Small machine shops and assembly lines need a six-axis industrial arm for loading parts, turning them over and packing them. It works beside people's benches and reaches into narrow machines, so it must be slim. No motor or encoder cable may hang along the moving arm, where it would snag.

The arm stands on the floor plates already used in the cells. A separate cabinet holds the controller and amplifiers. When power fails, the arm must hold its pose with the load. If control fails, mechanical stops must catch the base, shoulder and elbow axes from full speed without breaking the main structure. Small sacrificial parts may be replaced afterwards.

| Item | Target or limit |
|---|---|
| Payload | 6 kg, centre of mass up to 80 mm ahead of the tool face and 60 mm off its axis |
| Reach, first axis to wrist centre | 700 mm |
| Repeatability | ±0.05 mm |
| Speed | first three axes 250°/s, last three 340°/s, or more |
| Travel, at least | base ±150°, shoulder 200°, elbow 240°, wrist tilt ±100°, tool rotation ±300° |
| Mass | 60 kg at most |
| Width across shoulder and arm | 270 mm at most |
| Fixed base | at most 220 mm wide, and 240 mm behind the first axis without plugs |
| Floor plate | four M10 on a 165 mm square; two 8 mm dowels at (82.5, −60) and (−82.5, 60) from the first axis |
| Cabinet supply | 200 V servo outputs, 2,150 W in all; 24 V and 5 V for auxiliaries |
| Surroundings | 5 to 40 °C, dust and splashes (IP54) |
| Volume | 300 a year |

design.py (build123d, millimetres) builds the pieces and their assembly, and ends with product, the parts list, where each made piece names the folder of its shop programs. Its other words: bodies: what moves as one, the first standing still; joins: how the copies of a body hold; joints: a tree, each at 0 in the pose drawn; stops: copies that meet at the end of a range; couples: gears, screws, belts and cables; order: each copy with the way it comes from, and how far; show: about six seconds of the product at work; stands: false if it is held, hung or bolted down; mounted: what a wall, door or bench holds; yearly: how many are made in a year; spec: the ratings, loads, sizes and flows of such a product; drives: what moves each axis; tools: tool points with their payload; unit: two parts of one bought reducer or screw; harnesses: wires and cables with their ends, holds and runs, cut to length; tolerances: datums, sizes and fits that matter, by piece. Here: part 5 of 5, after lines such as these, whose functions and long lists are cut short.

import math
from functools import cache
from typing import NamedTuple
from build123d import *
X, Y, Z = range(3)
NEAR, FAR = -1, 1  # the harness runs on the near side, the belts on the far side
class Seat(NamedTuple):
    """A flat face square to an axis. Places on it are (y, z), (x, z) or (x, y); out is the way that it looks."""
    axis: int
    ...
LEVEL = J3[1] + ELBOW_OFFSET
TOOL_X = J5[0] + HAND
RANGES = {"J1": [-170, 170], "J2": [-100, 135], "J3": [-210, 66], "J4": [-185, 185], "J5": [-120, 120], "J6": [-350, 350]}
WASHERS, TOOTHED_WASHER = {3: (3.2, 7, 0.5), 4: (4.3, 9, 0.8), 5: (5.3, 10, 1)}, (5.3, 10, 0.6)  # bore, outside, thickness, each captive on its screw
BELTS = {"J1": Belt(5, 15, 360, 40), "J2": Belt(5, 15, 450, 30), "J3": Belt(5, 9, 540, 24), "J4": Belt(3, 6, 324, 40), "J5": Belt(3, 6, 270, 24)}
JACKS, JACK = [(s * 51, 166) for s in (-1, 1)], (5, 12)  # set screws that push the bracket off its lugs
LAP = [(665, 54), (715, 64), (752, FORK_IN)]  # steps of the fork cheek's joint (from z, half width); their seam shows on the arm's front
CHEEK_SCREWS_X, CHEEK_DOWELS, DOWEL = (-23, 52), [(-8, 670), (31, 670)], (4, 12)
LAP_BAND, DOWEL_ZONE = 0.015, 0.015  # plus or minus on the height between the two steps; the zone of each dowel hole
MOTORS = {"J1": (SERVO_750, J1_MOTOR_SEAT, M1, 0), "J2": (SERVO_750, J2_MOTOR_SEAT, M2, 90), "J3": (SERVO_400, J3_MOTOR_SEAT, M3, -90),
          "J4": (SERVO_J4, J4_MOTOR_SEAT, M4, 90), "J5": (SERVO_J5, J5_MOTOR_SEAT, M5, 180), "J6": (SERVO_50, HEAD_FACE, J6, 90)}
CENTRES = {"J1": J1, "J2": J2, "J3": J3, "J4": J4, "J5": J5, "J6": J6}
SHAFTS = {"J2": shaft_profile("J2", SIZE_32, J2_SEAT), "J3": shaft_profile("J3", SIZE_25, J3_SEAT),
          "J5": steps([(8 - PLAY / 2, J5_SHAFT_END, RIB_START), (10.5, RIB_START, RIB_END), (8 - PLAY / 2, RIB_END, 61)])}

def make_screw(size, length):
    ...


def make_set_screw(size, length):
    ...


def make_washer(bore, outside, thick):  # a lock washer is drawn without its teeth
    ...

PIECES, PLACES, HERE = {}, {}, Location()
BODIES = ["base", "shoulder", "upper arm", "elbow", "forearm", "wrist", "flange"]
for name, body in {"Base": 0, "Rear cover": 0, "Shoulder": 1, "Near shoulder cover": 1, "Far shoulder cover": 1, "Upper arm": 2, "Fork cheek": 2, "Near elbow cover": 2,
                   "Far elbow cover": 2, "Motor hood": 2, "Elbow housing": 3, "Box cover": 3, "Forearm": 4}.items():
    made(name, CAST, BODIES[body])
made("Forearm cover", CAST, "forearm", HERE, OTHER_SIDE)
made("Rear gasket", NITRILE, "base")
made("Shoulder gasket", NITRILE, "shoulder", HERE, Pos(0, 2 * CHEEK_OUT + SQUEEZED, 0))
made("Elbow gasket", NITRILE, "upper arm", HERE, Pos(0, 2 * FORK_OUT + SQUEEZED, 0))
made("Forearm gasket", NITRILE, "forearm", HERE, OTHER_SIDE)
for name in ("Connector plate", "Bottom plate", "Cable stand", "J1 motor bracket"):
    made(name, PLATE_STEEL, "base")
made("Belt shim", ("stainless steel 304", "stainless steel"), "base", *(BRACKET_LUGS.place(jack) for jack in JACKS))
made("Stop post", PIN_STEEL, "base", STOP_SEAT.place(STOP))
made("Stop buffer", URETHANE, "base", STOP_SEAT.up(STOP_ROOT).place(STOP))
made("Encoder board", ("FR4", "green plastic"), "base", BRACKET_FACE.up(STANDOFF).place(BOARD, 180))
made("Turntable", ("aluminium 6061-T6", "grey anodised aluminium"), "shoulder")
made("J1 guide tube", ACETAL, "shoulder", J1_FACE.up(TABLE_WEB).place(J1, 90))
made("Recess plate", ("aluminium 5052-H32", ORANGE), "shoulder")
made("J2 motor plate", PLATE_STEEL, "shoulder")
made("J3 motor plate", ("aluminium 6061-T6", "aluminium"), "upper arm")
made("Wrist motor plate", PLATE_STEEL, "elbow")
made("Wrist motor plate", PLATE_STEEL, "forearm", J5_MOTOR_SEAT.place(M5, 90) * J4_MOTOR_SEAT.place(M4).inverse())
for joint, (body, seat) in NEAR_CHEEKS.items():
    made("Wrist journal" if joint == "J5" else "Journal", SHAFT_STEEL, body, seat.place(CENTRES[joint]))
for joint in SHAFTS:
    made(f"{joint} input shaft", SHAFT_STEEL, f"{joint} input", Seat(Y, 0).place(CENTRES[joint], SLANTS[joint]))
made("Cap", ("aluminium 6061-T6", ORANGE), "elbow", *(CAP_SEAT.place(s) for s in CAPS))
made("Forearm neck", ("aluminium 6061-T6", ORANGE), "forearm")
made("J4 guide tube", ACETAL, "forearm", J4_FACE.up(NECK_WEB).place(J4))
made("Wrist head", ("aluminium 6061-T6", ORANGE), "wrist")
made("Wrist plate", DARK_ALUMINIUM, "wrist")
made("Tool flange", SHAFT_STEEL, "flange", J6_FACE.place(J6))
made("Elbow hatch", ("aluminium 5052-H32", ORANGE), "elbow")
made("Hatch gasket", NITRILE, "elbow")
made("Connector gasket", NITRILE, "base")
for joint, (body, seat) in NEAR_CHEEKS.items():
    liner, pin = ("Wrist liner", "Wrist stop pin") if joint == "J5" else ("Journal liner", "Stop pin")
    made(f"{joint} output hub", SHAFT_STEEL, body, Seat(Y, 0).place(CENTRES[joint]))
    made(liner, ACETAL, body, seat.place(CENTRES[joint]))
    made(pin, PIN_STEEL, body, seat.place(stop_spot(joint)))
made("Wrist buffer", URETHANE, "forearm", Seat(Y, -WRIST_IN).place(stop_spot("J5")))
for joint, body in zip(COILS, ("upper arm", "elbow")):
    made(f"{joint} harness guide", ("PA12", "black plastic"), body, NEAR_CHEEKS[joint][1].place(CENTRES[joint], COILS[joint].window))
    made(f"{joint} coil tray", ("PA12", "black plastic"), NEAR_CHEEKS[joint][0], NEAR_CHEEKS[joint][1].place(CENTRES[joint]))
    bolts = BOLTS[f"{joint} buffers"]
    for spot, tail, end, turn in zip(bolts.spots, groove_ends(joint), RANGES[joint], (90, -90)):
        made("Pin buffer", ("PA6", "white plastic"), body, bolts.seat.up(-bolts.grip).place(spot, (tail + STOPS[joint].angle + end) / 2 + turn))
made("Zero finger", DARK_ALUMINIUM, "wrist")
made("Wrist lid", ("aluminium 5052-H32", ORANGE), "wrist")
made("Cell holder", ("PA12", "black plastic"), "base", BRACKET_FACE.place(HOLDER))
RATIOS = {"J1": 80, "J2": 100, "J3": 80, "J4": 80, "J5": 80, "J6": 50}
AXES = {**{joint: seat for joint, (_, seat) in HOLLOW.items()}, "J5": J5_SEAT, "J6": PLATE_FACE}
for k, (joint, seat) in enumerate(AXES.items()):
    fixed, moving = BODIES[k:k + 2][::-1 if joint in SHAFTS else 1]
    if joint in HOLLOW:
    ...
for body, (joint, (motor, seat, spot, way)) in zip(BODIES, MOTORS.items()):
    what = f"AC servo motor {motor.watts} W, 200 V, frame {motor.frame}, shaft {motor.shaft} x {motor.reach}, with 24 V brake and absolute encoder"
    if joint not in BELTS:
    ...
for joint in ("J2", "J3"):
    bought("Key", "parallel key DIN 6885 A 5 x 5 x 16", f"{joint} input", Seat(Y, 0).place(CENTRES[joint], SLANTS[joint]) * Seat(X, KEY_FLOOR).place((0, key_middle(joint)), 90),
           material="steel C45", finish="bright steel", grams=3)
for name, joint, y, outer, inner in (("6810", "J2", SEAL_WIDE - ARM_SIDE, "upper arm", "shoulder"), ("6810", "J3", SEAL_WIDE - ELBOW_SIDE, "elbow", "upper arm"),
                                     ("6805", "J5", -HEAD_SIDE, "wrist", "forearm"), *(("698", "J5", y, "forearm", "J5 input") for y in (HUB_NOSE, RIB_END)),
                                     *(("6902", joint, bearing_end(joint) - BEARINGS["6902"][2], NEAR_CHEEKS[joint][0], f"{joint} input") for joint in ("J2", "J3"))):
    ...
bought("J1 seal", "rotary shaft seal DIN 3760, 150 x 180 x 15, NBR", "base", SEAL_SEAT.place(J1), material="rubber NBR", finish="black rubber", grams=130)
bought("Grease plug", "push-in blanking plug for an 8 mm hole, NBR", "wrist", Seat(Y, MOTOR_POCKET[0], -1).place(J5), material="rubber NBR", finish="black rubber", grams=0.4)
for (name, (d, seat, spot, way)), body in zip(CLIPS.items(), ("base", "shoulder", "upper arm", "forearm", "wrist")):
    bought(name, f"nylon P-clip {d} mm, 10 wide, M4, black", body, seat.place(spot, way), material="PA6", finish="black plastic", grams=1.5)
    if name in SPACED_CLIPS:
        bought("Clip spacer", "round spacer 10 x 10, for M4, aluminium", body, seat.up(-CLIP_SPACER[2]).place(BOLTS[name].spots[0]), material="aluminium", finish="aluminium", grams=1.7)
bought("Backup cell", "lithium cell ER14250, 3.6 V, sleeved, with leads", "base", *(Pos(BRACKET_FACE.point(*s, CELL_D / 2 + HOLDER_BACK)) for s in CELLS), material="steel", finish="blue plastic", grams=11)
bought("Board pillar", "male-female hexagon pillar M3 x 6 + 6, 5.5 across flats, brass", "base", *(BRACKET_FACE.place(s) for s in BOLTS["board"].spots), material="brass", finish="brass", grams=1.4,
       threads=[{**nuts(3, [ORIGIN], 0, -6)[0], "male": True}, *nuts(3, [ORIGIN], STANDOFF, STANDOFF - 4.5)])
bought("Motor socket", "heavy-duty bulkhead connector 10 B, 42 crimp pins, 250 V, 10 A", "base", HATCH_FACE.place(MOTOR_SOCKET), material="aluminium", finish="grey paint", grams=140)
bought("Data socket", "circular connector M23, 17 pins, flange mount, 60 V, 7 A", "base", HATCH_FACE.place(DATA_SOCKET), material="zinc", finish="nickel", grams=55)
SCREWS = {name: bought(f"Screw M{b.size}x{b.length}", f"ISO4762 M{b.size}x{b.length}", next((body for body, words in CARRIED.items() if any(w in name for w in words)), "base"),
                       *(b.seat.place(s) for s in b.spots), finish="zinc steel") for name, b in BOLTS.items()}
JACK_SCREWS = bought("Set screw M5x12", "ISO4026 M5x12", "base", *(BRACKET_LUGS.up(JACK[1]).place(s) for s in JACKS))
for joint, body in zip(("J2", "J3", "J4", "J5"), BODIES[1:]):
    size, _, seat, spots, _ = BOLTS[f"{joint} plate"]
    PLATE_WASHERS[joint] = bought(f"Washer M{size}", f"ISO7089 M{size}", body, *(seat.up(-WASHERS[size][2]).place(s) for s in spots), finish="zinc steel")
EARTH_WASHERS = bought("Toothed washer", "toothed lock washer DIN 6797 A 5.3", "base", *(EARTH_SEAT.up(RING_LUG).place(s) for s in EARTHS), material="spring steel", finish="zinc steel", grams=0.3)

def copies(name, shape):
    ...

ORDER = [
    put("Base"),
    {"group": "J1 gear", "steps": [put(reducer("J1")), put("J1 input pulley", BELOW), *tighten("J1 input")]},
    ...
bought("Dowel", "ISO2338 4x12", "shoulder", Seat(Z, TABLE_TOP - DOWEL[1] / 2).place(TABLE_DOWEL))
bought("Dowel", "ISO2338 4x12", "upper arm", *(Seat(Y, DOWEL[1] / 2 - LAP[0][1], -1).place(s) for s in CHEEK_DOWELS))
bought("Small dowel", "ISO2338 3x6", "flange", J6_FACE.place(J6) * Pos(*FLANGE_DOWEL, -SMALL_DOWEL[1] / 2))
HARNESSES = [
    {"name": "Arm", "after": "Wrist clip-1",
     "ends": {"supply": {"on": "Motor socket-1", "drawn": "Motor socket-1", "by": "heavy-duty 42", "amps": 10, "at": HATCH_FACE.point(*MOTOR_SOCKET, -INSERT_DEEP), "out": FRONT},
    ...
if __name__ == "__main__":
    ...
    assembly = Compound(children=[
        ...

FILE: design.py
        *copies("Set screw M5x12", make_set_screw(*JACK)),  # Set screw M5x12
        *copies("Washer M3", make_washer(*WASHERS[3])),  # Washer M3
        *copies("Washer M4", make_washer(*WASHERS[4])),  # Washer M4
        *copies("Washer M5", make_washer(*WASHERS[5])),  # Washer M5
        *copies("Toothed washer", make_washer(*TOOTHED_WASHER)),  # Toothed washer
        *copies("Screw M3x5", make_screw(3, 5)),  # Screw M3x5
        *copies("Screw M3x6", make_screw(3, 6)),  # Screw M3x6
        *copies("Screw M3x8", make_screw(3, 8)),  # Screw M3x8
        *copies("Screw M3x10", make_screw(3, 10)),  # Screw M3x10
        *copies("Screw M3x12", make_screw(3, 12)),  # Screw M3x12
        *copies("Screw M3x14", make_screw(3, 14)),  # Screw M3x14
        *copies("Screw M3x16", make_screw(3, 16)),  # Screw M3x16
        *copies("Screw M4x8", make_screw(4, 8)),  # Screw M4x8
        *copies("Screw M4x10", make_screw(4, 10)),  # Screw M4x10
        *copies("Screw M4x12", make_screw(4, 12)),  # Screw M4x12
        *copies("Screw M4x16", make_screw(4, 16)),  # Screw M4x16
        *copies("Screw M4x20", make_screw(4, 20)),  # Screw M4x20
        *copies("Screw M5x10", make_screw(5, 10)),  # Screw M5x10
        *copies("Screw M5x14", make_screw(5, 14)),  # Screw M5x14
        *copies("Screw M5x16", make_screw(5, 16)),  # Screw M5x16
        *copies("Screw M5x20", make_screw(5, 20)),  # Screw M5x20
        *copies("Screw M5x45", make_screw(5, 45)),  # Screw M5x45
        *copies("Screw M6x16", make_screw(6, 16)),  # Screw M6x16
        *copies("Screw M6x20", make_screw(6, 20)),  # Screw M6x20
        *copies("Screw M6x30", make_screw(6, 30)),  # Screw M6x30
        *copies("Screw M6x35", make_screw(6, 35)),  # Screw M6x35
        *copies("Screw M6x40", make_screw(6, 40)),  # Screw M6x40
        *copies("Screw M6x45", make_screw(6, 45)),  # Screw M6x45
        *copies("Screw M8x25", make_screw(8, 25)),  # Screw M8x25
        *copies("Screw M8x30", make_screw(8, 30)),  # Screw M8x30
    ])

DRIVES = {"J1": (118, 304, 360), "J2": (137, 333, 285), "J3": (63, 137, 355), "J4": (17, 43, 380), "J5": (17, 43, 390), "J6": (5.4, 16, 615)}  # rated and peak N m, degrees a second
# The dowels (m6) and the seals' rubber cases are drawn without their oversize
PRESSED = [("Bearing 6810 outer ring-1", "Upper arm-1"), ("Lip seal-1", "Upper arm-1"),
           ("Bearing 6810 outer ring-2", "Elbow housing-1"), ("Lip seal-2", "Elbow housing-1"),
           ("Bearing 6805 outer ring-1", "Wrist head-1"), ("J1 seal-1", "Base-1"),
           ("Bearing 6902 inner ring-1", "J2 input shaft-1"), ("Key-1", "J2 input shaft-1"),
           ("Bearing 6902 inner ring-2", "J3 input shaft-1"), ("Key-2", "J3 input shaft-1"),
           ("Bearing 698 outer ring-1", "J5 output hub-1"), ("Bearing 698 outer ring-2", "J5 output hub-1"),
           ("Journal liner-1", "Journal-1"), ("Journal liner-2", "Journal-2"), ("Wrist liner-1", "Wrist journal-1"),
           ("Dowel-1", "Turntable-1"), ("Dowel-2", "Upper arm-1"), ("Dowel-3", "Upper arm-1"), ("Small dowel-1", "Tool flange-1"),
           ("Stop post-1", "Base-1"), ("Grease plug-1", "Wrist head-1"), ("Wrist stop pin-1", "Forearm-1"),
           ("Stop buffer-1", "Stop post-1"), ("Wrist buffer-1", "Wrist stop pin-1")]
# The other ring of each fast bearing is a sliding fit with retaining compound, so that the bearing keeps its clearance
RETAINED = [("Bearing 6902 outer ring-1", "J2 output hub-1"), ("Bearing 6902 outer ring-2", "J3 output hub-1"),
            ("Bearing 698 inner ring-1", "J5 input shaft-1"), ("Bearing 698 inner ring-2", "J5 input shaft-1")]
BUFFERS = {"J2": [["Pin buffer-1", "Stop pin-1"], ["Pin buffer-2", "Stop pin-1"]], "J3": [["Pin buffer-3", "Stop pin-2"], ["Pin buffer-4", "Stop pin-2"]], "J5": [["Wrist buffer-1", "Wrist head-1"]] * 2}
# Each step of the fork cheek's lap is clamped by two screws, so both must bear. In either piece one cutter finishes both steps,
# in the set-up that reams the dowel holes
LAP_FACES = [Seat(Y, -y).point(CHEEK_DOWELS[0][0], (z + end) / 2) for (z, y), (end, _) in zip(LAP, LAP[1:])]
LAP_HOLES = {name: [Seat(Y, -LAP[0][1], side).point(*spot, DOWEL[1] / 4) for spot in CHEEK_DOWELS] for name, side in (("Upper arm", FAR), ("Fork cheek", NEAR))}
TOLERANCES = {name: {"datums": [LAP_FACES[0], *holes],
                     "features": [*({"at": face, "place": LAP_BAND} for face in LAP_FACES), *({"at": hole, "size": "H7", "position": DOWEL_ZONE} for hole in holes)]}
              for name, holes in LAP_HOLES.items()}

product = {
    "name": "Six-axis industrial arm, 6 kg, 700 mm",
    "yearly": 300,
    "pieces": PIECES,
    "bodies": {body: [f"{name}-{k}" for name, places in PLACES.items() for k, (on, _) in enumerate(places, 1) if on == body]
               for body in (*BODIES, *(f"{joint} input" for joint in AXES), *(f"{joint} rotor" for joint in BELTS))},
    "joins": [*([a, b, "press"] for a, b in PRESSED), *([a, b, "glue"] for a, b in RETAINED), *([f"Backup cell-{k}", "Cell holder-1", "snap"] for k in (1, 2))],
    "joints": [
        *({"name": joint, "type": "hinge", "on": BODIES[k], "moves": BODIES[k + 1], "at": seat.point(*CENTRES[joint]), "axis": seat.normal, "range": RANGES[joint]}
          for k, (joint, seat) in enumerate(AXES.items())),
        *({"name": f"{joint} input", "type": "hinge", "on": body, "moves": f"{joint} input", "at": seat.point(*CENTRES[joint]), "axis": seat.normal} for body, (joint, seat) in zip(BODIES, AXES.items())),
        *({"name": f"{joint} rotor", "type": "hinge", "on": body, "moves": f"{joint} rotor", "at": MOTORS[joint][1].point(*MOTORS[joint][2]), "axis": MOTORS[joint][1].normal} for body, joint in zip(BODIES, BELTS)),
    ],
    "stops": [{"joint": joint, "at": end, "between": pair} for joint, pairs in BUFFERS.items() for end, pair in zip(RANGES[joint], pairs)],
    "couples": [
        *({"follows": f"{joint} input", "drive": joint, "ratio": ratio + 1 if joint in SHAFTS else -ratio, "unit": True,
           "between": [f"{joint} reducer input-1", f"{joint} reducer {'housing' if joint in SHAFTS else 'output'}-1"]} for joint, ratio in RATIOS.items()),
        *({"follows": f"{joint} rotor", "drive": f"{joint} input", "between": [f"{joint} motor pulley-1", f"{joint} input pulley-1"], "belt": f"{joint} belt-1"} for joint in BELTS),
    ],
    "drives": [{"joint": joint, "by": [f"{joint} motor-1", f"{joint} rotor-1"], "rated": rated, "peak": peak, "speed": speed, "brake": True} for joint, (rated, peak, speed) in DRIVES.items()],
    "tools": [{"on": "Tool flange-1", "at": [TOOL_X, 0, LEVEL], "payload_kg": 6}],
    "harnesses": HARNESSES,
    "tolerances": TOLERANCES,
    "order": ORDER,
    "show": [
        {"move": {"J1": -70, "J2": 35, "J3": 5, "J5": 50, "J6": 90}, "seconds": 1.3},
        {"move": {"J2": 58, "J3": 2, "J5": 30}, "seconds": 0.6},
        {"move": {"J2": 10, "J3": -20, "J5": 90}, "seconds": 0.8},
        {"move": {"J1": 20, "J2": -10, "J3": -35, "J4": 170, "J5": 40, "J6": -90}, "seconds": 1.2},
        {"move": {"J1": 105, "J2": 50, "J3": -5, "J4": 180, "J5": -45, "J6": -270}, "seconds": 1.2},
        {"move": {joint: 0 for joint in AXES}, "seconds": 1.4},
    ],
    "stands": False,
    "mounted": ["Base-1"],
    "spec": {"grams": 45000, "volts": 200, "watts": sum(motor.watts for motor, *_ in MOTORS.values())},
}
